We supply holiday houses and garden rooms in mild inland areas. Customers want a glazed folding patio door that opens a whole wall to the terrace and also serves as the daily way out.

1. Volume is 2,000 doors a year. Aim for a factory cost of 1,100 euros, glass included.
2. The wall opening is 2,438 mm wide and 2,032 mm high. The frame may be at most 100 mm deep; hinges, handles and drain outlets may stand out from it.
3. The lintel must carry none of the door's weight, only sideways wind load. It may sag 2 mm after fitting, and the door must still work.
4. The leaves fold outward and stack on the right, seen from indoors. Fully open, at least 1,600 mm must be clear, measured past the handles.
5. One leaf must open by itself for daily use and leave at least 650 mm clear.
6. The door may weigh at most 180 kg. No glass unit may weigh more than 35 kg, because two people fit it on site.
7. Shut, it must stand a wind of 800 Pa in either direction without permanent set.
8. Rain that passes the outer seals must drain outdoors by itself.
9. It takes standard 28 mm sealed units of tempered glass. Heat loss of the whole door may be up to 3.5 W/m²K.
10. The daily leaf locks by key from both sides with a standard euro profile cylinder (17 x 33 mm, DIN 18252). Once it is locked, the handles must not release it. The other leaves are secured from indoors only.
11. Folding must take no more than 100 N, and no handle more than 10 N·m.
12. The fitted jambs may be 3 mm out of parallel. The fitter must be able to correct this at the lock side.

# The design

**What the opening and the wind ask for**

1. **Frame and loads.** A frame of 2426 x 2019 mm leaves about 6 mm a side for packing and sealant. A leaf of 768 x 1925 mm takes 0.768 x 1.925 x 800 = 1,180 N of wind. Each joint between leaves collects half of two leaves, again 1,180 N, so its top and bottom supports take 590 N each. A leaf weighs about 44 kg, of which 28.75 kg is glass; the daily leaf, with its lock, weighs about 48 kg.

2. **Three leaves.** Two leaves would need glass of about 1017 x 1787 mm. With 10 mm of glass at 25 kg/m², that is 45 kg, over the limit. Four would stand at a pitch of 580 mm, too narrow for the daily passage. Three give 754 mm. Leaf A hangs on the right jamb, B is the middle leaf and C the daily leaf.

**Carrying the stack without the lintel**

3. **Rolling on the sill.** A top-hung track would put half of B on the lintel and, because C overhangs it when shut, one and a half times C: (22 + 72) x 9.81 = 920 N. So a carriage below the B-C joint bears this on the sill. Its two 27 mm wheels run on 626 ball bearings along a 6.35 mm stainless rail, which keeps the folding force down. Two acetal rollers in the head carry no weight; they steer the leaves and take the wind there. The closest part to a sagging head is the drawn upper shoot bolt, with 3.3 mm to spare.

4. **Wind at the carriage.** Acetal side pads meet the track walls before the wheels take any side load. The load then bends the carriage's stem: 590 N x 43 mm = 25 N·m, or about 470 MPa at the root of its M10 thread. Stainless 304 yields at 210 MPa, so the stem is 420 steel hardened to 48 HRC. The carriage is 15.88 mm plate of 304, with a slot for the wheels between two 3.4 mm cheeks.

5. **Folding geometry.** The A-B knuckles stand indoors, the others outdoors, so the leaves fold in a zigzag. A acts as a crank and B as a connecting rod. The joint folds 168 degrees while the carriage travels 1267 mm, until a roller meets a rubber buffer. C swings 176 degrees back against B, where a magnetic catch holds it.

6. **Hinges.** The jamb hinges carry most with C swung back against B: all of A and half of B and C. Their moment is then 432 N x 0.387 m + 451 N x 0.774 m = 516 N·m; over the 1.664 m between the outer hinges it pulls with 310 N. Each hinge has an 8 mm pin in plastic bushes and four M5 screws a flap. A set screw holds each pin, and the shut leaves cover it.

**One leaf profile for glass, hinges and locks**

7. **Profile.** All twelve stiles and rails share one 6063 extrusion, 64 mm deep. A closed box takes the corner cleats, and a 40 mm edge channel takes hinges, bolts or lock. A profile in two halves with a thermal break would lose less heat, but adds a second die and a joining step. The brief allows 3.5 W/m²K, so cost decides for one piece. The outdoor flange thickens from 3 to 4.6 mm at its root, because it passes the carriage's wind load into the box.

8. **Glazing.** Packers brace each leaf diagonally through its glass. Beads clip in from indoors over a 0.7 mm nib. The short beads go in last and are cut 1.4 mm short to lift over it.

**Holding two joints shut**

9. **A-B joint.** Separate top and bottom bolts would be cheaper, but a forgotten one leaves the joint held at one end. One flat lever therefore drives both. It turns a 10 mm crank 120 degrees, which moves each bolt 17.3 mm. The tips enter their tracks 14 mm, and their taper draws the joint in by up to 3.3 mm. They stand 27 mm short of the joint, so each takes 590 x 774 / 747 = 611 N of wind; whether the 3.6 mm track wall bears this without permanent set must still be calculated. Thrown, the cranks stand 2 degrees past dead centre, so a push on a tip can't draw the bolts.

10. **Daily leaf.** A single latch would hold C only at mid-height. Lifting either lever also slides a bar down 12 mm, and two cams, 830 mm above and below the lever, draw the leaf up to 2.4 mm onto its seals. Pressing the lever withdraws the latch 14.3 mm. Two turns of the key throw the deadbolt 20 mm. Its pin then stands in a notch of the bar and blocks the levers.

**Water and crooked walls**

11. **Seals and drains.** Lip seals follow the leaf over 3 mm, and hollow seals meet between the leaves. A wiper on the head sheds rain outside the top rails. Water inside a leaf leaves through the bottom rail, runs through the sill's outer chamber and comes out under two hoods.

12. **Lock strip.** The keeps sit on a separate strip on the left jamb, set on 0 to 4 mm of packing.

**Making 2,000 a year**

- Frame and leaf bars, beads, strip, faceplate and drive bar: extruded, cut, drilled in jigs where they need holes, and anodised black. The sill has its own die; head and jambs share one.
- Hinge flaps, cleats and bolt guides: slices of extrusion, so the shape comes from the die.
- Keeps, carriage and flat lock parts: cut by laser from stock plate, then bent, milled or drilled where needed.
- Lock and gearbox cases: milled from 6061, with pockets open to one face.
- Levers, pull, rose and backplates: cast aluminium with draft, powder coated.
- Stem, wheels, axles and bolt tips: turned.
- Seals and gaskets: extruded EPDM. Drain covers: moulded TPE.
- Bought: glass units, cylinder, bearings, bushes, ball plungers, magnetic catch, spring pins, dowels and screws.

**Putting it together**

1. Slide rail and seals into the frame bars, screw the hinge flaps to the right jamb, pin the buffer into the head, and screw the corners up on their cleats.
2. Fit head seal, lock strip, keeps and drain covers.
3. Screw and glue the leaves; add flaps and seals.
4. Hang A and fit its bolts. Hang B with the pull, then add carriage and top guide. Hang C.
5. Tighten the hinge pins' screws with the leaves open, and set the height at the carriage stem.
6. Glaze the hanging leaves.
7. Fit the lock on its faceplate, then cylinder, backplates and levers.

**Check against the brief**

1. Cost: not costed; parts and labour must be priced against the 1,100 euros before release. One leaf die, no thermal break and stock plate serve it.
2. Opening: met, 2426 x 2019 mm in 2438 x 2032 mm; frame depth 89 mm of 100.
3. Lintel: met; no weight on it, and 3.3 mm of clearance for 2 mm of sag.
4. Full opening: met, 1,912 mm in the frame and about 1,790 mm past C's lever, where 1,600 is asked.
5. Daily leaf: met, about 754 mm for at least 650.
6. Mass: met by estimate, about 155 kg of 180; glass units 28.75 kg of 35.
7. Wind: to be tested, once the track wall at the shoot bolts has been calculated. Of the parts estimated so far, the carriage cheeks have the smallest margin, an estimated 195 MPa against 210. That is too close for an estimate: the stress at the slot's corners must be worked out before release, and the cheeks thickened if it passes 210. A higher rating needs thicker cheeks.
8. Drainage: a path is provided; to be tested with water.
9. Glass: met, 28 mm. Heat loss: estimated at 3 W/m²K, to be tested. This isn't a door for a heated house in a cold climate.
10. Locking: met; the deadbolt's pin bars the levers, and the A-B bolts have a lever indoors only.
11. Effort: to be tested; about 80 N is estimated for shutting the A-B joint. The levers' torque isn't known yet: springs, seals and friction must be summed against 10 N·m.
12. Jambs: met, 4 mm of adjustment for 3 mm.

One compromise remains: folded, A stands at about 77 degrees to the wall, not square. One hazard stays open: the sill is 57 mm high, so the indoor floor must be built up to it or there is a step that people can trip over on their daily way out. The terrace must stay below the drain hoods, so a step down remains on that side. Both belong to the house, so the fitting instructions must give the builder their levels: the finished floor flush with the top of the sill, and the terrace no higher than the bottom of the wall opening, about 9 mm below the hoods. The step down is then at least 63 mm, the sill and the 6 mm of packing under it. The buyer has yet to be asked whether the houses can have these levels and this step; if not, the sill must be made lower.

design.py (build123d, millimetres) builds the pieces and their assembly, and ends with product, the parts list, where each made piece names the folder of its shop programs. Its other words: bodies: what moves as one, the first standing still; joins: how the copies of a body hold; joints: a tree, each at 0 in the pose drawn; stops: copies that meet at the end of a range; loops: pins that close a linkage; couples: gears, screws, belts and cables; followers: pushed along until they touch; springs: their two ends; order: each copy with the way it comes from, and how far; show: about six seconds of the product at work; stands: false if it is held, hung or bolted down; mounted: what a wall, door or bench holds; along: threaded on before the wire is fixed; pushed: stays until it is moved on; bends: pressed aside as the other moves; carries: the load of its use; yearly: how many are made in a year; spec: the ratings, loads, sizes and flows of such a product. Part 1 of 3:

FILE: design.py
"""Three-leaf folding patio door. Leaf A hangs on the right jamb, B is the middle leaf, C the traffic leaf; outdoors is +y."""
from collections import namedtuple
from math import acos, cos, degrees, radians, sin, sqrt

from build123d import *


# Every bar lies along z. Its x runs from the outer edge toward the glass, its y from indoors to outdoors. Odd sizes are inch stock.
FRAME_W, FRAME_H, FRAME_D, FRAME_FACE = 2426, 2019, 89, 57
LEAF_W, LEAF_H, LEAF_T, LEAF_FACE = 768, 1925, 64, 70
GAP, WALL, OPEN = 6, 2, 68  # between leaves; profile wall; degrees that C stands open
MID, LEAF_Y, LEAF_IN = FRAME_H / 2, FRAME_D - LEAF_T, (FRAME_H - LEAF_H) / 2

# Frame profile; mitres, wall fixings and the lock strip are bedded in sealant
FOOT, BASE, TRACK_FLOOR, TRACK_TOP, UPSTAND = 4, 19, 22, 42, 21
TRACK_Y, TRACK_W = LEAF_Y + LEAF_T / 2, 23
SEAL_BASE, SEAL_TIP, HEAD_SEAL_L = UPSTAND + 1.6, LEAF_Y + 3, FRAME_W - 2 * (LEAF_IN - GAP)
RAIL_D, RAIL_X, RAIL_PLAY, RIB_TOP = 6.35, 25.2, 0.3, 26.6
SEAL_X, FIXING_Y, FIXING_IN, SCREW_RIB_T = 52, 33, 150, 6
FRAME_CLEAT_T, FRAME_CLEAT_W, CLEAT_LEG, FRAME_SCREW_IN = 12.5, 40.8, 70, 50
CHAMBERS_Y = (22.75, 66.25)
DRAINS, DRAIN_X, DRAIN_PITCH, PEG_D, PEG_PITCH = (-700, 700), 10.5, 12, 4, 38
HOOD_W, HOOD_H, HOOD_T, HOOD_WALL = 52, 16, 7, 1.5

# Lock strip; the fitter sets it on 0 to 4 of packing, and the keeps in their slots
STRIP_L, STRIP_FACE, STRIP_LIP, STRIP_SEAL_X = FRAME_H - 2 * FRAME_FACE - 3, 53.5, 71, 66.5
STRIP_T, STRIP_WINDOW_W, STRIP_WINDOW_R, CORNER_PAD_L, JAMB_PACKER_T, JAMB_PACKER_L = 3, 14, 3.5, 20, 2, 40
STRIP_BACK, STRIP_SCREWS = TRACK_TOP + JAMB_PACKER_T, (-900, -760, -470, -130, 130, 470, 760, 900)
KEEP_T, KEEP_IN, KEEP_OUT, KEEP_SCREW_X, KEEP_ADJUST, KEEP_SCREWS, CAM_KEEP_SCREWS = 3.04, -20, 14, -11.5, 3, (55, -88), (20, -32)
RAMP, RAMP_X, RAMP_R, RAMP_L = 25, 11.1, 4, 19  # the keep's lip: degrees, start, inner radius, length

# Leaf profile
LEDGE, LEDGE_T, MOUTH, CHANNEL, FLOOR_T, FLANGE_T, BEAD_X = 14, 3, 27, 40, 3, 2.4, 81
OUTER_T, HAUNCH_X, ROOT_T = 3, 25.5, 4.6  # the outdoor flange bears the carriage, and thickens toward its root
POCKET_X, NIB_X, HOOK_X, GLASS_X, GLASS_Y, GLASS_T, GASKET_X, GASKET_T = 63, 63.7, 66, 69, 29, 28, 73.5, 5
SHORT_BEAD_L = LEAF_W - 2 * (NIB_X - POCKET_X)  # the short beads go in last, and need room at both mitres to lift over the nib
CLEAT_Y, CLEAT_SCREW_IN, GLUE_IN, CLEAT_DRAW = 27, 88, 68, 0.4
CLEAT_T, CLEAT_W = 17.5, 59.2  # one chamber, without a thermal break
SEAL_SQUEEZE, SEAL_WALL, HINGE_PAD_T = 2.5, 1.2, 0.9  # meeting seals; all seals are drawn free, as extruded
SEAL_FOOT = WALL + 0.1, (LEAF_T - MOUTH) / 2 - 3
VENTS, VENT_Y, PACKER_T, PACKER_L, PACKER_IN = (-150, 150), 40, 3, 80, 170

# Hinges
HINGE_L, KNUCKLE_L, KNUCKLE_D, PIN_D, KNUCKLE_OUT, ROLLER_FLAP_L = 135, 69, 16, 8, 9, 196
FORK_GAP, WEB_T, PAD_T, NOTCH_Y = KNUCKLE_L + 2.6, 2.7, 3, -0.5
FLAP_SCREWS, FLAP_SCREW_Y = (-51, -17, 17, 51), 10.2
PIN_SCREW_Z, PIN_SCREW_ANGLE, PIN_NECK_D, PIN_NECK_W = 53, 55, 5.9, 4.5  # the shut leaves cover the screw that holds a pin
FOLD_HINGES, OUTER_HINGES = (192, 1199, 1827), (192, 1405, 1856)
PIN_GROUND, PLATE_L, PLATE_W, PLATE_T = 7.89, 125, 14.287, 7.938
PULL_H, PULL_OUT, PULL_D, PULL_BEND, PULL_WAVE = 160, 55, 11, 12, 22
EYE_L = (PULL_H - HINGE_L) / 2 - 0.5
JOINT_SEALS = list(zip([LEAF_IN] + [h + HINGE_L / 2 for h in FOLD_HINGES], [h - HINGE_L / 2 for h in FOLD_HINGES] + [FRAME_H - LEAF_IN]))  # between the hinges
END_SEAL_L, LOWER_SEAL_L, UPPER_SEAL_L = (top - foot for foot, top in JOINT_SEALS[:3])

# Carriage and top guide
BOSS_D, STEM_D, JOURNAL_L, COLLAR_D, COLLAR_L, STEM_THREAD_L, DEEP_BUSH = 18, 10, 58, 15.5, 8, 26, 41
STEM_RUN_OUT, SHIM_T, CLIP_GROOVE_D, CLIP_GROOVE_W, PRESS = 3, 1, 5, 0.75, 0.02
WHEEL_D, WHEEL_W, WHEEL_GROOVE, GROOVE_R, WHEEL_PITCH, AXLE_D, BEARING_D, BEARING_W = 27, 7, 0.8, 3.25, 29, 6, 19, 6
WHEEL_SEAT_D, WHEEL_LIP_D = BEARING_D - 0.01, 17  # seat and shoulder of a 626 bearing
AXLE_Z = RAIL_X + RAIL_D / 2 + WHEEL_D / 2 - WHEEL_GROOVE
CARRIAGE_T, CARRIAGE_H, NECK_W, CHEEK_D, SLOT_W, SLOT_TOP = 15.88, 29, 26, 14, 9, 14.3
SIDE_PAD_D, SIDE_PAD_T, SIDE_PAD_PEG, SIDE_PAD_Y = 10, 3.3, 5, -2.2  # the pads meet the track's walls first, so the wheels take no wind load
BAR_L, BAR_W, BAR_T, BAR_Z = 52, 15.875, 7.938, 1974
ROLLER_D, ROLLER_H, ROLLER_PITCH, ROLLER_BORE = 22.4, 7, 36, 8
BUFFER_D, BUFFER_L, BUFFER_IN, BUFFER_PIN_D, BUFFER_PIN_L = 15, 22, 35, 6, 30
FOLD, SWING = 168, 176  # degrees that the A-B joint folds, and that C swings on B
CATCH_D, CATCH_H, CATCH_X = 30, 22, 52  # the magnetic catch that holds C against B, outdoors on their top rails

# Shoot bolts: x toward the joint, y up, z from the indoor face into the leaf
BOLT_X, ROSE_W, ROSE_L, ROSE_T, ROSE_SCREWS = 24, 26, 80, 8, (-21.5, 21.5)
BOLT_HUB_D, BOLT_HUB_T, BOLT_SPIGOT_L = 28, 11, 3
BOLT_GRIP_L, BOLT_GRIP_W, BOLT_GRIP_T, BOLT_GRIP_Z, BOLT_WAIST, BOLT_NOSE = 128, 24, 7, 7, 5, 17
SQUARE, SOCKET, SPIGOT_D, BOLT_SPINDLE_L = 7.938, 8.1, 15.8, 48  # standard 8 mm spindle
GEAR_W, GEAR_L, GEAR_T, GEAR_Z, GEAR_COVER_T = 31.75, 110, 22.225, 20.4, 2.28
GEAR_SCREWS = [(x, y) for x in (-11.2, 11.2) for y in (-48.5, 48.5)]
YOKE_T, YOKE_W, YOKE_END, YOKE_TOP, YOKE_DEEP, CORNER = 9.53, 12.6, 42, 72, 10, 2.5
DRIVER_D, DRIVER_T, HUB_D, HUB_L, CRANK, CRANK_D, THROW, WAVE_H = 28, 6, 15, 6.5, 10, 5, 120, 1.05
ROD_D, ROD_GRIP, ROD_THREAD_L, TIP_D, TIP_L, TIP_IN = 7.938, 9, 14, 11.112, 82, 28
STOP_R, STOP_D, STOP_SLOT_W, YOKE_SLOT_W, YOKE_SLOT_DEEP = 12.2, 4, 4.763, 5.2, 4.5
YOKE_SLOPE = 92 - THROW / 2  # of the crank slot, so that the thrown bolts stand 2 degrees past dead centre
STOP_ANGLES = (91.5, 88.5 + THROW)  # the ends of the driver's notch
GUIDE_L, GUIDE_W, GUIDE_H, GUIDE_BORE, GUIDE_RELIEF_D, GUIDE_PLUNGER = 152, 26.4, 31, 11.4, 14, 43
GEAR_TOP, CRANK_X, CRANK_Y = GEAR_Z + GEAR_T, CRANK * cos(radians(THROW / 2)), CRANK * sin(radians(THROW / 2))
YOKE_Z, DRIVER_Z = GEAR_TOP - 0.1 - YOKE_T / 2, GEAR_Z + HUB_L
ROD_L, GUIDE_Z = MID - TIP_IN - TIP_L - YOKE_TOP + 2 * ROD_GRIP, LEAF_H / 2 - CLEAT_SCREW_IN
GUIDE_SCREW, PLUNGER_Z = CLEAT_SCREW_IN - GLUE_IN, GUIDE_Z + GUIDE_PLUNGER

# Ball plungers hold the shoot bolts and the lock's drive bar at both ends of their strokes
PLUNGER_D, PLUNGER_L, BALL_D, BALL_OUT, BALL_PRESSED, DETENT_W = 8, 16, 4.5, 1.5, 0.2, 3.3
PLUNGER_GAP = sqrt(BALL_D ** 2 - DETENT_W ** 2) / 2 + BALL_OUT - BALL_PRESSED - BALL_D / 2

# Three-point lock: origin on the spindle, x toward the glass, y up, z toward indoors.
# Lifting a lever sets two cams behind their keeps; two turns of the key throw the deadbolt, which then bars the levers.
LEVER_Z, BACKSET, CENTRES = 1015, 30, 85
BACKPLATE_W, BACKPLATE_L, BACKPLATE_T, BACKPLATE_Y, BACKPLATE_WALL, PILLAR_D, PILLAR_L = 32, 233, 12, -30, 2.5, 9, 7
LEVER_L, LEVER_OUT, LEVER_BEND, NECK_D, GRIP_T, GRIP_H = 115, 39, 20, 23, 9, 18
BACKPLATE_SCREWS, LEVER_SPIGOT_L, LEVER_SOCKET_L, LEVER_SCREW_Z, SPINDLE_L = (77, -136), 10, 14, 7, 116  # spigot, socket and spindle
CYLINDER_D, CYLINDER_H, CYLINDER_TAIL, CYLINDER_L, CYLINDER_SCREW_Y, CYLINDER_PLAY = 17, 33, 10, 90, -104, 0.5  # euro profile, DIN 18252
FACE_T, FACE_W, FACE_SCREW_Y, COVER_LIP, COVER_LIP_T = 4, 37.2, 9.1, 30, 2.5  # the faceplate's lip covers the gap to the jamb outdoors
CASE_T, CASE_BACK, CASE_TOP, CASE_BOTTOM, CASE_SCREWS = 15.88, 30, 68, -128, (60, -120)
PART_T, CASE_DEEP, COVER_T, DEADBOLT_T, DEADBOLT_DEEP, TUMBLER_T = 9.53, 10, 1.9, 6.35, 6.8, 3.04  # its parts are greased
LATCH_Y, LATCH_H, LATCH_OUT, LATCH_TAIL, LATCH_FOOT, LATCH_LAND, LATCH_BEVEL = 34, 16, 13.5, 15.5, 20, 0.5, 45
DEADBOLT_Y, DEADBOLT_H, DEADBOLT_STEP, DEADBOLT_TAIL, BLOCK_X, LOCK_PIN_D = -65.6, 14, 10, 30.4, 1.5, 4
CAM_R, CAM_W, TUMBLER_W, TUMBLER_FOOT, TUMBLER_PIN_Y = 15, 6, 12.6, -76, -59.6
FOLLOWER_T, FOLLOWER_D, FOLLOWER_JOURNAL, EAR_X, EAR_R, ARM_L, ARM_TIP, ARM_REST, ARM_GAP, LEVER_TURN = 12.7, 18, 14.8, 19, 4, 24.5, 3.5, 20, 2.5, 40
SHOE_W, SHOE_SEAT, SHOE_FOOT, LEVER_SPRING_X = 46.6, -13.5, -31, 14.8
SPRING_D, SPRING_L, SPRING_FREE, SPRING_WIRE, SPRING_COILS = 8, 28, 34, 0.8, 10  # of latch and tumbler
LEVER_SPRING_L, LEVER_SPRING_FREE, LEVER_SPRING_WIRE, LEVER_SPRING_COILS = 33, 42, 1, 15
DRIVE_L, DRIVE_W, DRIVE_X, DRIVE_T, DRIVE_BOSS, DRIVE_RIB, DRIVE_RIB_T, LIFT, DETENT_Y = 1710, 32.6, 4.2, 2.1, 12.2, 19, 4.6, 12, 200
LOCK_CAMS, LOCK_CAM_D, LOCK_CAM_L, CAM_DRAW = (830, -830), 8, 16, 2.4
RIVET_D, RIVET_HEAD, RIVET_L = 7, 1, 11  # M5 rivet nut
COVER_SCREWS = [(-3, 60), (22, 50), (22, -52.4), (-3, -120)]
CASE_FRONT, CASE_Z, LOCK_Z, CAM_ROOM_D, DEADBOLT_THROW = FACE_T - BACKSET, CASE_DEEP / 2, LEVER_Z - MID, 2 * CAM_R + 0.6, 2 * DEADBOLT_STEP
LATCH_STROKE = ARM_L * (sin(radians(ARM_REST)) + sin(radians(LEVER_TURN - ARM_REST))) - ARM_GAP
SHOE_STROKE, LEVER_SEAT = EAR_X * sin(radians(LEVER_TURN)), SHOE_SEAT - LEVER_SPRING_L
KEY_BACK = 180 - degrees(acos((DEADBOLT_Y - DEADBOLT_H / 2 + CENTRES - CAM_W / 2) / (CAM_R - CAM_W / 2)))  # where the cylinder's cam meets the deadbolt
LOCK_POCKETS = {  # x0, x1, y0, y1, depth
    "latch": (-32, 36, 19.8, 42.2, CASE_DEEP), "latch spring": (-32, 7, 35, 52.8, CASE_DEEP),
    "follower": (-23.5, 23.5, SHOE_SEAT - SHOE_STROKE, 16.6, CASE_DEEP), "arm": (-32, 12.2, 5, 25, CASE_DEEP),
    "front lever spring": (-23.5, -10.5, LEVER_SEAT, -20, CASE_DEEP), "front seat": (-23.5, -8.3, LEVER_SEAT, LEVER_SEAT + 6, CASE_DEEP),
    "back lever spring": (10.5, 23.5, LEVER_SEAT, -20, CASE_DEEP), "back seat": (8.3, 23.5, LEVER_SEAT, LEVER_SEAT + 6, CASE_DEEP),
    "tumbler": (-6.5, 6.5, -80, -50, CASE_DEEP), "tumbler spring": (-6.5, 6.5, -58, -28, 12.7), "deadbolt": (-32, 36, -72.8, -58.4, DEADBOLT_DEEP)}

PITCH = {3: 0.5, 4: 0.7, 5: 0.8, 6: 1, 8: 1.25, 10: 1.5}  # ISO metric coarse
X, Y, Z = Vector(1, 0, 0), Vector(0, 1, 0), Vector(0, 0, 1)
UP, DOWN = (Align.CENTER, Align.CENTER, Align.MIN), (Align.CENTER, Align.CENTER, Align.MAX)
Bore = namedtuple("Bore", "at along d depth kind sink", defaults=("through", 0))


def mouth(bore):
    return Plane(bore.at, z_dir=-bore.along).location


def drill(bores):
    for size in sorted({(b.d, b.depth, b.sink) for b in bores}):
        d, depth, sink = size
        with Locations(*[mouth(b) for b in bores if (b.d, b.depth, b.sink) == size]):
            Cylinder(d / 2, depth, align=DOWN, mode=Mode.SUBTRACT)
            if sink:
                Cone(d / 2, sink / 2, (sink - d) / 2, align=DOWN, mode=Mode.SUBTRACT)


def shape(*points, mode=Mode.ADD):
    add(Face(Wire.make_polygon(points)), mode=mode)


def patch(x0, x1, y0, y1, radius=0, mode=Mode.ADD):
    with Locations(((x0 + x1) / 2, (y0 + y1) / 2)):
        if radius:
            RectangleRounded(x1 - x0, y1 - y0, radius, mode=mode)
        else:
            Rectangle(x1 - x0, y1 - y0, mode=mode)


def disc(x, y, d, mode=Mode.ADD):
    with Locations((x, y)):
        Circle(d / 2, mode=mode)


def block(x0, x1, y0, y1, radius=0):
    with BuildSketch() as s:
        patch(x0, x1, y0, y1, radius)
    return s.face()


def ease(sketch, radius, *corners):
    fillet([sketch.vertices().sort_by_distance(c)[0] for c in corners], radius)


def plate(outline, thickness, bores=()):
    with BuildPart() as piece:
        extrude(outline, thickness, dir=Z)
        drill(bores)
    return piece.part


def bar(section, length, bores=(), mitred=True):
    with BuildPart() as piece:
        extrude(section.moved(Pos(0, 0, -length / 2)), length, dir=Z)
        for end in (1, -1) if mitred else ():
            split(bisect_by=Plane((0, 0, end * length / 2), z_dir=(1, 0, end)), keep=Keep.BOTTOM)
        drill(bores)
    return piece.part


def turned(*points, bores=()):
    with BuildPart() as piece:
        with BuildSketch(Plane.XZ):
            shape(*[(d / 2, z) for d, z in points])
        revolve(axis=Axis.Z)
        drill(bores)
    return piece.part


def sleeve(bore, d, length):
    return turned((bore, 0), (d, 0), (d, length), (bore, length))


# ---- Frame

def seal_slot(x):
    patch(x - 2.6, x + 2.6, UPSTAND - 4, UPSTAND - 1.6, mode=Mode.SUBTRACT)
    patch(x - 1.3, x + 1.3, UPSTAND - 2, UPSTAND, mode=Mode.SUBTRACT)


def frame_section(sill=False):
    """The sill holds the running rail. Head and jambs have an empty track, and a rib for the hinge screws."""
    near, far, back = TRACK_Y - TRACK_W / 2, TRACK_Y + TRACK_W / 2, FRAME_D - WALL
    flange, roof = LEAF_IN - GAP, TRACK_TOP - 2.5
    with BuildSketch() as s:
        shape((0, 0), (FRAME_FACE, 0), (FRAME_FACE, UPSTAND), (TRACK_TOP, UPSTAND), (TRACK_TOP, near), (TRACK_FLOOR, near), (TRACK_FLOOR, far),
              (TRACK_TOP, far), (TRACK_TOP, far + 3.6), (flange - LEDGE, far + 3.6), (flange - LEDGE, back), (flange, back), (flange, FRAME_D), (0, FRAME_D))
        ease(s, 1, (FRAME_FACE, 0))
        for y0, y1 in ((WALL, near - WALL), (near, back)):  # the recess between the feet, and the chamber of a cleat
            patch(0, FOOT, y0, y1, mode=Mode.SUBTRACT)
            patch(FOOT + WALL, BASE, y0, y1, mode=Mode.SUBTRACT)
        patch(BASE, flange - LEDGE - LEDGE_T, far + 3, back, mode=Mode.SUBTRACT)
        patch(BASE + WALL, roof, WALL, near - WALL, mode=Mode.SUBTRACT)
        patch(roof, FRAME_FACE - WALL, WALL, UPSTAND - 6, mode=Mode.SUBTRACT)
        patch(roof, SEAL_X - 4.5, WALL, UPSTAND - WALL, mode=Mode.SUBTRACT)
        seal_slot(SEAL_X)
        patch(TRACK_TOP - SCREW_RIB_T, TRACK_TOP, FIXING_Y - 5, FIXING_Y + 5)
        if sill:
            patch(TRACK_FLOOR, RIB_TOP, TRACK_Y - 5, TRACK_Y + 5)
            disc(RAIL_X + RAIL_PLAY / 2, TRACK_Y, RAIL_D + RAIL_PLAY, Mode.SUBTRACT)
        else:
            patch(BASE, flange - LEDGE, far + 3, FRAME_D - FLAP_SCREW_Y + 5)
            patch(flange - LEDGE + 3.5, flange - LEDGE + 5, far + 3, far + 4.8)  # holds the head seal
    return s.face()


def corner_bores(length):
    return [Bore((FOOT, y, end * (length / 2 - FRAME_SCREW_IN)), X, 5.5, WALL) for end in (-1, 1) for y in CHAMBERS_Y]


def frame_bores(length, fixings):
    pitch = (length - 2 * FIXING_IN) / (fixings - 1)
    return corner_bores(length) + [Bore((TRACK_TOP, FIXING_Y, FIXING_IN - length / 2 + k * pitch), -X, 6.5, TRACK_TOP - FOOT, sink=12) for k in range(fixings)]


# A is a crank and B a connecting rod: the stem's place follows from the angle at their joint.
JAMB_PIN = Vector(FRAME_W / 2 - LEAF_IN + GAP / 2, FRAME_D + KNUCKLE_OUT)
FOLD_PIN = Vector(JAMB_PIN.X - LEAF_W - GAP, LEAF_Y - KNUCKLE_OUT)
SWING_PIN = Vector(FOLD_PIN.X - LEAF_W - GAP, JAMB_PIN.Y)
STEM = Vector(SWING_PIN.X, TRACK_Y)
FOLDED_SPAN = (JAMB_PIN - FOLD_PIN - (STEM - FOLD_PIN).rotate(Axis.Z, FOLD)).length
TRAVEL = JAMB_PIN.X - sqrt(FOLDED_SPAN ** 2 - (JAMB_PIN.Y - STEM.Y) ** 2) - STEM.X
BUFFER_X = STEM.X + TRAVEL + (ROLLER_PITCH + ROLLER_D + BUFFER_D - 0.5) / 2

BUFFER_PIN_Y = TRACK_Y + BUFFER_PIN_L / 2
HEAD_BORES = frame_bores(FRAME_W, 6) + [Bore((BUFFER_IN, FRAME_D, BUFFER_X), -Y, BUFFER_PIN_D, FRAME_D - BUFFER_PIN_Y + BUFFER_PIN_L)]
SILL_BORES = frame_bores(FRAME_W, 6) + [b for z in DRAINS for b in (
    Bore((LEAF_IN - GAP - LEDGE, FRAME_D - FLAP_SCREW_Y, z), -X, 8, LEDGE_T),
    *[Bore((TRACK_FLOOR, TRACK_Y + side * 8.25, z), -X, 4.5, TRACK_FLOOR - BASE) for side in (-1, 1)],
    *[Bore((DRAIN_X, FRAME_D, z + side * DRAIN_PITCH / 2), -Y, 8, WALL) for side in (-1, 1)],
    *[Bore((DRAIN_X, FRAME_D, z + side * PEG_PITCH / 2), -Y, PEG_D, WALL) for side in (-1, 1)])]
HINGE_JAMB_BORES = frame_bores(FRAME_H, 5) + [
    Bore((LEAF_IN - GAP - LEDGE, FRAME_D - FLAP_SCREW_Y, MID - h + z), -X, 5, LEAF_IN - GAP - LEDGE - BASE, "tap") for h in OUTER_HINGES for z in FLAP_SCREWS]
LOCK_JAMB_BORES = frame_bores(FRAME_H, 5) + [Bore((TRACK_TOP, FIXING_Y, z), -X, 5, SCREW_RIB_T, "tap") for z in STRIP_SCREWS]


def make_head():
    return bar(frame_section(), FRAME_W, HEAD_BORES)


def make_sill():
    return bar(frame_section(sill=True), FRAME_W, SILL_BORES)


def make_hinge_jamb():
    return bar(frame_section(), FRAME_H, HINGE_JAMB_BORES)


def make_lock_jamb():
    return bar(frame_section(), FRAME_H, LOCK_JAMB_BORES)


def cleat_bores(distances, z, depth):
    return [b for a in distances for b in (Bore((a, 0, z), Y, 5, depth, "tap"), Bore((0, a, z), X, 5, depth, "tap"))]


def cleat_section(thickness, hollow=False):
    with BuildSketch() as s:
        patch(0, CLEAT_LEG, 0, thickness)
        patch(0, thickness, 0, CLEAT_LEG)
        fillet(s.vertices().sort_by_distance((0, 0))[0], 1)
        if hollow:
            patch(8, CLEAT_LEG - 4, 8, thickness - 4, 2, Mode.SUBTRACT)
            patch(8, thickness - 4, 8, CLEAT_LEG - 4, 2, Mode.SUBTRACT)
    return s.face()

FRAME_CLEAT_BORES = cleat_bores([FRAME_SCREW_IN - FOOT - WALL], 0, FRAME_CLEAT_T)


def make_frame_cleat():
    return bar(cleat_section(FRAME_CLEAT_T), FRAME_CLEAT_W, FRAME_CLEAT_BORES, mitred=False)

def make_running_rail():
    """Slides into the sill's groove, and is shut in by the mitres."""
    with BuildSketch() as s:
        disc(RAIL_X, TRACK_Y, RAIL_D)
    return bar(s.face(), FRAME_W)


def seal_section(x=SEAL_X, lean=1):
    """A lip that follows the leaf for 3 mm. On the lock strip it leans the other way, to land well inside the leaf's edge."""
    with BuildSketch() as s:
        patch(x - 2.5, x + 2.5, UPSTAND - 3.8, UPSTAND - 1.6)
        patch(x - 1.2, x + 1.2, UPSTAND - 2, UPSTAND)
        shape(*[(x + lean * u, y) for u, y in (
            (-2.5, UPSTAND), (4.5, UPSTAND), (4.5, SEAL_BASE), (-1, SEAL_TIP), (-1.5, SEAL_TIP - 0.5), (2.8, SEAL_BASE), (-2.5, SEAL_BASE))])
    return s.face()


def make_long_seal():
    return bar(seal_section(), FRAME_W)


def make_jamb_seal():
    return bar(seal_section(), FRAME_H)


def make_strip_seal():
    return bar(seal_section(STRIP_SEAL_X, -1), STRIP_L, mitred=False)


def corner_pad_section():
    """Fills the wedge between the long seal's lip and the end of the lock strip."""
    root, end, top = SEAL_X + 4.5, MID - STRIP_L / 2, LEAF_Y + 0.9
    with BuildSketch() as s:
        shape((root, SEAL_BASE), (end, SEAL_BASE), (end, top), (root - 3.35, top))
    return s.face()


def make_corner_pad():
    return bar(corner_pad_section(), CORNER_PAD_L, mitred=False)


def make_buffer():
    return sleeve(BUFFER_PIN_D, BUFFER_D, BUFFER_L)


def strip_section():
    """Its rib takes the screws of the keeps, and its outdoor corner slopes under the keep's lip."""
    rib, far, root = TRACK_Y + KEEP_SCREW_X, TRACK_Y + KEEP_OUT, FRAME_FACE + JAMB_PACKER_T + 0.2
    with BuildSketch() as s:
        patch(STRIP_BACK, root + 2.5, UPSTAND, UPSTAND + WALL)
        patch(STRIP_BACK, STRIP_BACK + WALL, UPSTAND, rib)
        shape((STRIP_BACK, rib - 4.5), (STRIP_FACE, rib - 4.5), (STRIP_FACE, far - 3), (STRIP_FACE - 1.5, far), (STRIP_BACK, far))
        patch(STRIP_BACK, STRIP_FACE - STRIP_T, rib + 4.5, far - WALL, mode=Mode.SUBTRACT)
        patch(root, STRIP_LIP, UPSTAND - 6, UPSTAND)
        seal_slot(STRIP_SEAL_X)
    return s.face()


STRIP_BORES = [Bore((STRIP_BACK + WALL, FIXING_Y, z), -X, 5.5, WALL) for z in STRIP_SCREWS]
KEEP_BORES = [Bore((STRIP_FACE, TRACK_Y + KEEP_SCREW_X, LOCK_Z + y), -X, 5, STRIP_FACE - STRIP_BACK, "tap")
              for y in (*KEEP_SCREWS, *[cam + y for cam in LOCK_CAMS for y in CAM_KEEP_SCREWS])]
KEEP_WINDOWS = [(LATCH_Y, LATCH_H + 6, PART_T / 2 + 0.2), (DEADBOLT_Y, DEADBOLT_H + 6, (DEADBOLT_DEEP + DEADBOLT_T) / 2 - CASE_Z + 0.4)]  # middle, height, outdoor edge
STRIP_WINDOWS = [(-STRIP_WINDOW_W / 2, STRIP_WINDOW_W / 2, y - h / 2, y + h / 2) for y, h, _ in KEEP_WINDOWS] + [
    (-STRIP_WINDOW_W / 2, KEEP_OUT + 4, y - LIFT - 10, y + 10) for y in LOCK_CAMS]


def make_lock_strip():
    with BuildPart() as strip:
        add(bar(strip_section(), STRIP_L, STRIP_BORES + KEEP_BORES, mitred=False))
        with BuildSketch(Plane((STRIP_FACE, TRACK_Y, LOCK_Z), Y, X)):
            for window in STRIP_WINDOWS:
                patch(*window, STRIP_WINDOW_R)
        extrude(amount=STRIP_BACK - STRIP_FACE, mode=Mode.SUBTRACT)
    return strip.part


JAMB_PACKER_SECTION = block(TRACK_TOP, STRIP_BACK, UPSTAND + 0.2, TRACK_Y + KEEP_OUT)
JAMB_PACKER_BORES = [Bore((STRIP_BACK, FIXING_Y, 0), -X, 5.5, JAMB_PACKER_T)]


def make_jamb_packer():
    return bar(JAMB_PACKER_SECTION, JAMB_PACKER_L, JAMB_PACKER_BORES, mitred=False)


def keep_slots(screws):
    with Locations(*[(KEEP_SCREW_X, y) for y in screws]):
        SlotCenterToCenter(KEEP_ADJUST, 5.5, mode=Mode.SUBTRACT)


def keep_outline(end=RAMP_X):
    low, high = KEEP_SCREWS[1] - 8, KEEP_SCREWS[0] + 8
    with BuildSketch() as s:
        patch(KEEP_IN, end, low, high)
        ease(s, 4, *[(x, y) for x in (KEEP_IN, end) if x != RAMP_X for y in (low, high)])
        for y, h, edge in KEEP_WINDOWS:
            patch(-STRIP_WINDOW_W / 2, edge, y - h / 2, y + h / 2, 1, Mode.SUBTRACT)
        keep_slots(KEEP_SCREWS)
    return s.face()


def make_keep():
    """The latch rides up its bent lip."""
    with BuildPart() as keep:
        extrude(keep_outline(), KEEP_T)
        revolve(keep.faces().sort_by(Axis.X)[-1], Axis((RAMP_X, 0, -RAMP_R), Y), RAMP)
        extrude(keep.faces().sort_by(Axis.X)[-1], RAMP_L)
        fillet(keep.edges().filter_by(lambda edge: edge.length < RAMP_L).group_by(Axis.X)[-1], 4)
    return keep.part


def cam_keep_outline():
    """The cam enters from outdoors; going down, it runs along a ramp that draws the leaf onto its seals."""
    wall, way = LOCK_CAM_D / 2 + 0.1, LOCK_CAM_D / 2 + 2
    with BuildSketch() as s:
        patch(KEEP_IN, KEEP_OUT, CAM_KEEP_SCREWS[1] - 8, CAM_KEEP_SCREWS[0] + 8, 4)
        shape((KEEP_OUT, way), (-way, way), (-way, -LIFT - way), (wall, -LIFT - way), (wall, 2 - LIFT), (wall + CAM_DRAW, -way), (KEEP_OUT, -way), mode=Mode.SUBTRACT)
        ease(s, 1.5, (KEEP_OUT, way), (KEEP_OUT, -way), (wall, -LIFT - way))
        keep_slots(CAM_KEEP_SCREWS)
    return s.face()


def make_cam_keep():
    return plate(cam_keep_outline(), KEEP_T)


def make_drain_cover():
    """A hood that is open below, on two hollow pegs with barbs."""
    with BuildPart() as hood:
        with BuildSketch():
            RectangleRounded(HOOD_W, HOOD_H, 3)
        extrude(amount=HOOD_T, taper=3)
        with BuildSketch():
            patch(HOOD_WALL - HOOD_W / 2, HOOD_W / 2 - HOOD_WALL, -HOOD_H, HOOD_H / 2 - HOOD_WALL, 1.5)
        extrude(amount=HOOD_T - HOOD_WALL, taper=3, mode=Mode.SUBTRACT)
        with Locations(*[(side * PEG_PITCH / 2, 0, 0) for side in (-1, 1)]):
            add(turned((2.4, -WALL - 3), (PEG_D - 0.6, -WALL - 3), (PEG_D + 0.8, -WALL - 0.4), (PEG_D, -WALL), (PEG_D, 0), (PEG_D + 0.2, HOOD_T - 1), (2, HOOD_T - 1)))
    return hood.part


# ---- Leaves

def leaf_section():
    lip, pane = (LEAF_T - MOUTH) / 2, GLASS_Y - GASKET_T
    with BuildSketch() as s:
        shape((0, 0), (CHANNEL, 0), (CHANNEL, FLANGE_T), (LEDGE + LEDGE_T, FLANGE_T), (LEDGE + LEDGE_T, lip), (LEDGE - 5, lip), (LEDGE - 5, lip - 2.8),
              (LEDGE - 3.5, lip - 2.8), (LEDGE - 3.5, lip - WALL), (LEDGE, lip - WALL), (LEDGE, WALL), (0, WALL))  # flange with its hinge groove
        mirror(about=Plane.XZ.offset(-LEAF_T / 2))
        shape((LEDGE + LEDGE_T, LEAF_T), (LEDGE + LEDGE_T, LEAF_T - OUTER_T), (HAUNCH_X, LEAF_T - OUTER_T), (CHANNEL, LEAF_T - ROOT_T), (CHANNEL, LEAF_T))
        patch(CHANNEL, POCKET_X, 0, LEAF_T)
        patch(CHANNEL + FLOOR_T, POCKET_X - WALL, WALL, LEAF_T - WALL, mode=Mode.SUBTRACT)
        patch(POCKET_X, NIB_X, 0, WALL)  # the bead snaps in behind this nib
        patch(POCKET_X, HOOK_X, pane + 0.6, GLASS_Y - 0.2)  # and its toe slides under this hook
        patch(POCKET_X, POCKET_X + 1.6, pane, pane + 3, mode=Mode.SUBTRACT)
        patch(POCKET_X, BEAD_X, LEAF_T - WALL, LEAF_T)
        patch(BEAD_X - WALL, BEAD_X, LEAF_T - WALL - 1, LEAF_T)
        ease(s, 1, (0, 0), (0, LEAF_T))
    return s.face()


def floor_bores(length, distance, d=5.5, sink=0):
    return [Bore((CHANNEL, CLEAT_Y, end * (length / 2 - distance)), X, d, FLOOR_T, sink=sink) for end in (-1, 1)]


def mitre_bores(length):
    """A countersunk screw draws each end up to the mitre; adhesive is injected through the hole beside it."""
    return floor_bores(length, CLEAT_SCREW_IN, 6.2, 11.3) + floor_bores(length, GLUE_IN)


def stile_bores(heights=(), way=1, outdoors=False):
    y = LEAF_T - FLAP_SCREW_Y if outdoors else FLAP_SCREW_Y
    return mitre_bores(LEAF_H) + [Bore((LEDGE, y, way * (h - MID) + z), X, 5.5, LEDGE_T) for h in heights for z in FLAP_SCREWS]


TOP_RAIL_BORES = mitre_bores(LEAF_W)
LEAF_RAIL_BORES = TOP_RAIL_BORES + [Bore((CHANNEL, VENT_Y, z), X, 8, POCKET_X - CHANNEL) for z in VENTS]  # only the bottom rails are drained
CATCH_RAIL_BORES = TOP_RAIL_BORES + [Bore((CATCH_X, LEAF_T, 0), -Y, RIVET_D, WALL)]
HINGE_STILE_BORES = stile_bores(OUTER_HINGES, -1, True)
ROLLER_STILE_BORES = stile_bores(OUTER_HINGES, 1, True)
FOLD_STILE_BORES = stile_bores(FOLD_HINGES, -1)
BOLT_STILE_BORES = stile_bores(FOLD_HINGES) + [Bore((BOLT_X, 0, 0), Y, 13, FLANGE_T)] + [Bore((BOLT_X, 0, z), Y, 5.5, FLANGE_T) for z in ROSE_SCREWS]
FACE_SCREWS = [(y, z) for y in (FACE_SCREW_Y, LEAF_T - FACE_SCREW_Y) for z in STRIP_SCREWS]
LOCK_STILE_BORES = stile_bores() + [Bore((LEDGE, y, z), X, 3.3, LEDGE_T) for y, z in FACE_SCREWS] + [
    Bore((BACKSET, face, LOCK_Z + y), way, d, ROOT_T) for face, way in ((0, Y), (LEAF_T, -Y))
    for y, d in ((0, 14), *[(y, PILLAR_D + 0.5) for y in BACKPLATE_SCREWS])]
MORTISE = (-12, 12, CASE_BOTTOM - 2, CASE_TOP + 2, 3.5)


def make_top_rail():
    return bar(leaf_section(), LEAF_W, TOP_RAIL_BORES)


def make_leaf_rail():
    return bar(leaf_section(), LEAF_W, LEAF_RAIL_BORES)


def make_catch_rail():
    return bar(leaf_section(), LEAF_W, CATCH_RAIL_BORES)


def make_hinge_stile():
    return bar(leaf_section(), LEAF_H, HINGE_STILE_BORES)


def make_roller_stile():
    return bar(leaf_section(), LEAF_H, ROLLER_STILE_BORES)


def make_fold_stile():
    return bar(leaf_section(), LEAF_H, FOLD_STILE_BORES)


def make_bolt_stile():
    return bar(leaf_section(), LEAF_H, BOLT_STILE_BORES)


def euro_profile(play=0.0):
    """The outline of a euro profile cylinder, below the spindle."""
    with BuildSketch() as s:
        disc(0, -CENTRES, CYLINDER_D + 2 * play)
        with Locations((0, -CENTRES - (CYLINDER_H - (CYLINDER_D + CYLINDER_TAIL) / 2) / 2)):
            SlotCenterToCenter(CYLINDER_H - (CYLINDER_D + CYLINDER_TAIL) / 2, CYLINDER_TAIL + 2 * play, rotation=90)
    return s.face()


def make_lock_stile():
    opening = euro_profile(CYLINDER_PLAY)
    with BuildPart() as stile:
        add(bar(leaf_section(), LEAF_H, LOCK_STILE_BORES))
        with BuildSketch(Plane((CHANNEL, LEAF_T / 2, LOCK_Z), Y, X)):
            patch(*MORTISE)
        extrude(amount=FLOOR_T, mode=Mode.SUBTRACT)
        with BuildSketch(Plane((BACKSET, 0, LOCK_Z), X, -Y)):
            add(opening)
        extrude(amount=-LEAF_T, mode=Mode.SUBTRACT)
    return stile.part


LEAF_CLEAT_BORES = cleat_bores([a - CHANNEL - FLOOR_T for a in (CLEAT_SCREW_IN - CLEAT_DRAW, GLUE_IN)], CLEAT_Y - LEAF_T / 2, 8)


def make_leaf_cleat():
    return bar(cleat_section(CLEAT_T, hollow=True), CLEAT_W, LEAF_CLEAT_BORES, mitred=False)


def bead_section():
    back, t = GLASS_Y - GASKET_T, 1.4
    with BuildSketch() as s:
        shape((POCKET_X, WALL), (BEAD_X, WALL), (BEAD_X, back + 1), (BEAD_X - WALL, back + 1), (BEAD_X - WALL, back), (POCKET_X + t, back), (POCKET_X + t, back + 2.6),
              (POCKET_X, back + 2.6), (POCKET_X, back - t), (BEAD_X - t, back - t), (BEAD_X - t, WALL + t), (POCKET_X, WALL + t))
        ease(s, 5, (BEAD_X, WALL))
        ease(s, 5 - t, (BEAD_X - t, WALL + t))
        patch(NIB_X + 0.2, LEAF_FACE, 0, WALL)  # flush with the leaf's face
        ease(s, 1, (LEAF_FACE, 0))
    return s.face()


def make_long_bead():
    return bar(bead_section(), LEAF_H)


def make_short_bead():
    return bar(bead_section(), SHORT_BEAD_L)


def gasket_section():
    """Two lips, drawn 1 into the glass."""
    back, tips, edge = GLASS_Y - GASKET_T, GLASS_Y + 1, BEAD_X + 2
    with BuildSketch() as s:
        shape((GASKET_X, back), (BEAD_X - WALL, back), (BEAD_X - WALL, back + 1), (BEAD_X, back + 1), (BEAD_X, back - 1), (edge, back + 1), (edge, tips),
              (edge - 0.8, tips), (edge - 1.6, back + 3), (GASKET_X + 1.6, back + 3), (GASKET_X + 0.8, tips), (GASKET_X, tips))
    return s.face()


def make_long_gasket():
    return bar(gasket_section(), LEAF_H)


def make_short_gasket():
    return bar(gasket_section(), LEAF_W)


def seal_foot():
    """Snaps into a hinge groove."""
    y0, y1 = SEAL_FOOT
    patch(LEDGE - 4, LEDGE, y0, y1)
    shape((LEDGE - 3.4, y1), (LEDGE, y1), (LEDGE - 3.4, y1 + 0.9))


def head_seal_section():
    """A wiper that sheds the rain outside the leaves; a shutting leaf lifts it by its toe."""
    y = SEAL_FOOT[1]
    with BuildSketch() as s:
        seal_foot()
        shape((LEDGE, y), (-1.4, y), (-GAP - SEAL_WALL, WALL), (-4.4, -1.8), (-3.5, -1.1), (0.2 - GAP, WALL), (-0.6, y - SEAL_WALL), (LEDGE, y - SEAL_WALL))
    return s.face()


def make_head_seal():
    return bar(head_seal_section(), HEAD_SEAL_L, mitred=False)


def meeting_seal_section():
    """A hollow strip that stands past the middle of the gap; at the leaf's face it stays short of it."""
    (y0, y1), top = SEAL_FOOT, -GAP / 2 - SEAL_SQUEEZE
    with BuildSketch() as s:
        shape((LEDGE, y0), (LEDGE, y1), (top, y1), (top, 5), (0.5 - GAP / 2, 0), (-0.1, 0), (-0.1, y0))
        ease(s, 5, (top, y1))
        offset(amount=-SEAL_WALL, kind=Kind.INTERSECTION, mode=Mode.SUBTRACT)
        seal_foot()
    return s.face()


def make_meeting_seal():
    """Its ends slope, to clear the wheels and rollers."""
    with BuildPart() as seal:
        add(bar(meeting_seal_section(), LEAF_H, mitred=False))
        for end in (1, -1):
            split(bisect_by=Plane((0, 0, end * LEAF_H / 2), z_dir=(0, 1, end)), keep=Keep.BOTTOM)
    return seal.part


def make_end_seal():
    return bar(meeting_seal_section(), END_SEAL_L, mitred=False)


def make_lower_seal():
    return bar(meeting_seal_section(), LOWER_SEAL_L, mitred=False)


def make_upper_seal():
    return bar(meeting_seal_section(), UPPER_SEAL_L, mitred=False)


PACKER_SECTION = block(POCKET_X, POCKET_X + PACKER_T, GLASS_Y, GLASS_Y + GLASS_T)


def make_packer():
    return bar(PACKER_SECTION, PACKER_L, mitred=False)


def make_glass_unit():
    return bar(block(GLASS_X - LEAF_W / 2, LEAF_W / 2 - GLASS_X, GLASS_Y, GLASS_Y + GLASS_T), LEAF_H - 2 * GLASS_X, mitred=False)


# ---- Hinges

KNUCKLE, BOSS = (-GAP / 2, -KNUCKLE_OUT), (-GAP / 2, LEAF_T / 2)


def flap_section(boss=False):
    """Knuckle, a web through the gap, and a pad cranked down into the stile's groove."""
    y0, y1 = WALL + 0.3, (LEAF_T - MOUTH) / 2 - 3.1
    with BuildSketch() as s:
        shape((-WEB_T, -KNUCKLE_OUT), (0, -KNUCKLE_OUT), (0, y0), (LEDGE, y0), (LEDGE, y1), (LEDGE - PAD_T, y1), (LEDGE - PAD_T, y0 + WEB_T), (-WEB_T, y0 + WEB_T))
        disc(*KNUCKLE, KNUCKLE_D)
        disc(*KNUCKLE, PIN_D - 0.5, Mode.SUBTRACT)
        if boss:
            patch(-WEB_T, 1.5, y0, BOSS[1])
            disc(*BOSS, BOSS_D)
            disc(*BOSS, STEM_D + 1.5, Mode.SUBTRACT)
    return s.face()


PAD_BORES = [Bore((LEDGE - PAD_T, FLAP_SCREW_Y, z), X, 5.5, PAD_T) for z in FLAP_SCREWS]
PIN_SCREW_WAY = Y.rotate(Axis.Z, PIN_SCREW_ANGLE)
PIN_SCREW_BORE = Bore(Vector(*KNUCKLE, -PIN_SCREW_Z) + PIN_SCREW_WAY * KNUCKLE_D / 2, -PIN_SCREW_WAY, 4, (KNUCKLE_D - PIN_D) / 2 + 1, "tap")
FORK_BORES = PAD_BORES + [Bore((*KNUCKLE, end * HINGE_L / 2), -end * Z, PIN_D, (HINGE_L - FORK_GAP) / 2, "ream") for end in (-1, 1)] + [PIN_SCREW_BORE]
CENTRE_BORES = PAD_BORES + [Bore((*KNUCKLE, KNUCKLE_L / 2), -Z, PIN_D + 2, KNUCKLE_L, "ream")]
ROLLER_FLAP_BORES = [Bore((-WEB_T, FLAP_SCREW_Y, z), X, 10, WEB_T + 1.5) for z in FLAP_SCREWS] + CENTRE_BORES + [
    Bore((*BOSS, end * ROLLER_FLAP_L / 2), -end * Z, STEM_D + 2, JOURNAL_L, "blind ream") for end in (-1, 1)]


FORK_NOTCHES = [(-FORK_GAP / 2, FORK_GAP / 2)]
CENTRE_NOTCHES, ROLLER_NOTCHES = ([(-length / 2 - 2, -KNUCKLE_L / 2), (KNUCKLE_L / 2, length / 2 + 2)] for length in (HINGE_L, ROLLER_FLAP_L))


def flap(section, length, notches, bores):
    with BuildPart() as piece:
        add(bar(section, length, mitred=False))
        with BuildSketch(Plane.XZ.offset(-NOTCH_Y)):
            for z0, z1 in notches:
                patch(-KNUCKLE_D, KNUCKLE_D, z0, z1)
        extrude(amount=KNUCKLE_D + 2, mode=Mode.SUBTRACT)
        drill(bores)
    return piece.part


def make_fork_flap():
    return flap(flap_section(), HINGE_L, FORK_NOTCHES, FORK_BORES)


def make_centre_flap():
    return flap(flap_section(), HINGE_L, CENTRE_NOTCHES, CENTRE_BORES)


def make_roller_flap():
    return flap(flap_section(boss=True), ROLLER_FLAP_L, ROLLER_NOTCHES, ROLLER_FLAP_BORES)


HINGE_PAD_SECTION = block(-WEB_T - HINGE_PAD_T, -WEB_T, NOTCH_Y, NOTCH_Y + 5)

def make_hinge_pad():
    """Shuts the slit between the webs of an indoor hinge."""
    return bar(HINGE_PAD_SECTION, HINGE_L, mitred=False)


BACKING_SECTION = block(0, PLATE_T, -PLATE_W / 2, PLATE_W / 2)
BACKING_BORES = [Bore((0, 0, z), X, 5, PLATE_T, "tap") for z in FLAP_SCREWS]

def make_backing_plate():
    return bar(BACKING_SECTION, PLATE_L, BACKING_BORES, mitred=False)


def pin(length):
    """The set screw enters a neck, whichever way up the pin goes in."""
    low, high = PIN_SCREW_Z - PIN_NECK_W / 2, PIN_SCREW_Z + PIN_NECK_W / 2
    half = [(PIN_GROUND, low), (PIN_NECK_D, low), (PIN_NECK_D, high), (PIN_GROUND, high), (PIN_GROUND, length / 2 - 1), (PIN_GROUND - 2, length / 2), (0, length / 2)]
    return turned(*half, *[(d, -z) for d, z in half[::-1]])


def make_hinge_pin():
    return pin(HINGE_L)


def make_pull_pin():
    return pin(PULL_H)


PULL_BORES = [Bore((0, 0, end * PULL_H / 2), -end * Z, PIN_D + 0.1, EYE_L) for end in (-1, 1)]


def make_pull(bores=PULL_BORES):
    """A D on two eyes; the grip swells outward and has four finger waves inside."""
    arm = (PULL_H - EYE_L) / 2
    with BuildPart() as pull:
        with BuildLine() as path:
            FilletPolyline((0, 0, -arm), (PULL_OUT, 0, -arm), (PULL_OUT, 0, arm), (0, 0, arm), radius=PULL_BEND)
        spine = path.wire()
        for k in range(49):
            z = (spine @ (k / 48)).Z
            swell = cos(radians(90 * min(1, abs(z) / (arm - PULL_BEND)))) ** 2
            outside, inside = PULL_D / 2 + 3 * swell, PULL_D / 2 + min(1, 2 * swell) * (1 + cos(radians(360 * z / PULL_WAVE)))
            with BuildSketch(Plane(spine @ (k / 48), Y, spine % (k / 48))), Locations((0, (inside - outside) / 2)):
                Ellipse(PULL_D / 2 - 0.1, (outside + inside) / 2)
        loft()
        with Locations((0, 0, arm), (0, 0, -arm)):
            add(turned((0, -EYE_L / 2), (KNUCKLE_D, 0.4 - EYE_L / 2), (KNUCKLE_D, EYE_L / 2 - 0.4), (0, EYE_L / 2)))
        drill(bores)
    return pull.part


# ---- Carriage and top guide

STEM_BORES = [Bore((COLLAR_D / 2, 0, -COLLAR_L / 2), -X, 4, COLLAR_D)]  # for a tommy bar
STEM_END = -COLLAR_L - STEM_THREAD_L
STEM_SCREW = [(STEM_D - 2, STEM_END), (STEM_D, STEM_END + 1), (STEM_D, -COLLAR_L - 1), (STEM_D + 2, -COLLAR_L)]
STEM_JOURNAL = [(STEM_D - 2.05, JOURNAL_L), (STEM_D - 0.05, JOURNAL_L - 1), (STEM_D - 0.05, 0.5), (STEM_D + 0.95, 0), (COLLAR_D, 0)]


def make_stem():
    """Hardened, and without a thread relief, because the wind loads it most at the collar."""
    return turned((0, STEM_END), *STEM_SCREW, (COLLAR_D, -COLLAR_L), *STEM_JOURNAL[::-1], (0, JOURNAL_L), bores=STEM_BORES)


def carriage_outline():
    with BuildSketch() as s:
        SlotCenterToCenter(WHEEL_PITCH, CHEEK_D)
        patch(-NECK_W / 2, NECK_W / 2, 0, CARRIAGE_H)
        ease(s, 1, (-NECK_W / 2, CHEEK_D / 2), (NECK_W / 2, CHEEK_D / 2))
    return s.face()


CARRIAGE_BORES = [Bore((side * WHEEL_PITCH / 2, 0, CARRIAGE_T), -Z, AXLE_D, CARRIAGE_T, "ream") for side in (-1, 1)] + [
    Bore((0, SIDE_PAD_Y, CARRIAGE_T), -Z, SIDE_PAD_PEG, CARRIAGE_T, "ream"), Bore((0, CARRIAGE_H, CARRIAGE_T / 2), -Y, STEM_D, CARRIAGE_H - SLOT_TOP, "tap")]


def make_carriage():
    with BuildPart() as carriage:
        add(plate(carriage_outline(), CARRIAGE_T, CARRIAGE_BORES))
        with BuildSketch(Plane.XY.offset((CARRIAGE_T - SLOT_W) / 2)):
            patch(-WHEEL_PITCH, WHEEL_PITCH, -CHEEK_D, SLOT_TOP)
        extrude(amount=SLOT_W, mode=Mode.SUBTRACT)
    return carriage.part


SIDE_PAD_PROFILE = [(SIDE_PAD_PEG - 0.52, -SIDE_PAD_T), (SIDE_PAD_PEG + 0.08, 0.3 - SIDE_PAD_T), (SIDE_PAD_PEG + 0.08, 0), (SIDE_PAD_D, 0), (SIDE_PAD_D, SIDE_PAD_T)]


def make_side_pad():
    return turned((0, -SIDE_PAD_T), *SIDE_PAD_PROFILE, (0, SIDE_PAD_T))


def make_wheel():
    with BuildPart() as wheel:
        Cylinder(WHEEL_D / 2, WHEEL_W)
        Torus(WHEEL_D / 2 - WHEEL_GROOVE + GROOVE_R, GROOVE_R, mode=Mode.SUBTRACT)
        Hole(WHEEL_LIP_D / 2)
        with Locations((0, 0, -BEARING_W / 2)):
            Cylinder(WHEEL_SEAT_D / 2, WHEEL_W, align=UP, mode=Mode.SUBTRACT)
    return wheel.part


CLIP_Z = CARRIAGE_T + 0.2
AXLE_PROFILE = [(AXLE_D - 0.63, CLIP_Z + 2), (AXLE_D - 0.03, CLIP_Z + 1.7), (AXLE_D - 0.03, 3.4), (AXLE_D + 0.04, 3), (AXLE_D + 0.04, 0), (9, 0), (9, -1.5)]


def make_axle():
    with BuildPart() as axle:
        add(turned((0, CLIP_Z + 2), *AXLE_PROFILE, (0, -1.5)))
        with Locations((0, 0, CLIP_Z)):
            add(sleeve(CLIP_GROOVE_D, AXLE_D, CLIP_GROOVE_W), mode=Mode.SUBTRACT)
    return axle.part


GUIDE_BAR_SECTION = block(0, BAR_T, -BAR_W / 2, BAR_W / 2)
GUIDE_BAR_BORES = [Bore((0, 0, 0), X, STEM_D, BAR_T, "tap")] + [Bore((0, 0, side * ROLLER_PITCH / 2), X, AXLE_D, BAR_T, "ream") for side in (-1, 1)]


def make_guide_bar():
    return bar(GUIDE_BAR_SECTION, BAR_L, GUIDE_BAR_BORES, mitred=False)


def make_guide_roller():
    return sleeve(ROLLER_BORE, ROLLER_D, ROLLER_H)


ROLLER_AXLE_PROFILE = [(AXLE_D - 0.97, -7.5), (AXLE_D + 0.03, -7), (AXLE_D + 0.03, 0), (ROLLER_BORE - 0.1, 0), (ROLLER_BORE - 0.1, ROLLER_H + 0.2),
                       (12, ROLLER_H + 0.2), (12, ROLLER_H + 1.7)]


def make_roller_axle():
    return turned((0, -7.5), *ROLLER_AXLE_PROFILE, (0, ROLLER_H + 1.7))


# ---- Shoot bolts

GEAR_POCKETS = {"yokes": (-YOKE_W - 0.3, YOKE_W + 0.3, -YOKE_END - 0.4, YOKE_END + 0.4), "yoke heads": (-YOKE_W / 2 - 0.2, YOKE_W / 2 + 0.2, -GEAR_L / 2 - 5, GEAR_L / 2 + 5)}
RECESS_D, RECESS_Z = DRIVER_D + 0.6, DRIVER_Z - WAVE_H
GEAR_CASE_BORES = [Bore((0, y, RECESS_Z), -Z, d, RECESS_Z - GEAR_Z, "ream") for y, d in ((0, HUB_D), (STOP_R, STOP_D - PRESS))] + [
    Bore((0, y, GEAR_TOP - YOKE_DEEP), -Z, 5, GEAR_T - YOKE_DEEP, "tap") for y in ROSE_SCREWS] + [
    Bore((x, y, GEAR_TOP), -Z, 3, 8, "blind tap") for x, y in GEAR_SCREWS]
KEY_HOLE = Bore((GEAR_W / 2, 0, DRIVER_Z + DRIVER_T / 2), -X, 4.5, 3)  # reaches the driver's set screw


def make_gear_case():
    with BuildPart() as case:
        with Locations((0, 0, GEAR_Z)):
            Box(GEAR_W, GEAR_L, GEAR_T, align=UP)
        with BuildSketch(Plane.XY.offset(GEAR_TOP)):
            for pocket in GEAR_POCKETS.values():
                patch(*pocket, CORNER)
        extrude(amount=-YOKE_DEEP, mode=Mode.SUBTRACT)
        with Locations((0, 0, RECESS_Z)):
            Cylinder(RECESS_D / 2, GEAR_T, align=UP, mode=Mode.SUBTRACT)
        drill(GEAR_CASE_BORES + [KEY_HOLE])
    return case.part


GEAR_COVER_BORES = [Bore((x, y, GEAR_COVER_T), -Z, 3.4, GEAR_COVER_T, sink=6.8) for x, y in GEAR_SCREWS]


def gear_cover_outline():
    with BuildSketch() as s:
        RectangleRounded(GEAR_W, GEAR_L, 2)
    return s.face()


def make_gear_cover():
    return plate(gear_cover_outline(), GEAR_COVER_T, GEAR_COVER_BORES)


DRIVER_PROFILE = [(HUB_D - 1.08, -HUB_L), (HUB_D - 0.08, 0.5 - HUB_L), (HUB_D - 0.08, 0), (DRIVER_D, 0), (DRIVER_D, DRIVER_T)]
CRANK_BORES = [Bore((side * CRANK_X, side * CRANK_Y, DRIVER_T), -Z, CRANK_D - PRESS, DRIVER_T, "ream") for side in (1, -1)]
DRIVER_SCREW_BORE = Bore((DRIVER_D / 2, 0, DRIVER_T / 2), -X, 4, (DRIVER_D - SQUARE) / 2, "tap")


def make_driver():
    with BuildPart() as driver:
        add(turned((0, -HUB_L), *DRIVER_PROFILE, (0, DRIVER_T), bores=CRANK_BORES + [DRIVER_SCREW_BORE]))
        Box(SOCKET, SOCKET, 3 * DRIVER_T, mode=Mode.SUBTRACT)
        with BuildSketch():  # the stop pin runs in this notch
            SlotArc(Edge.make_circle(STOP_R, start_angle=STOP_ANGLES[0], end_angle=STOP_ANGLES[1]), STOP_SLOT_W)
            for angle in STOP_ANGLES:
                with PolarLocations(STOP_R + 1, 1, angle):
                    Rectangle(2, STOP_SLOT_W)
        extrude(amount=DRIVER_T, mode=Mode.SUBTRACT)
    return driver.part
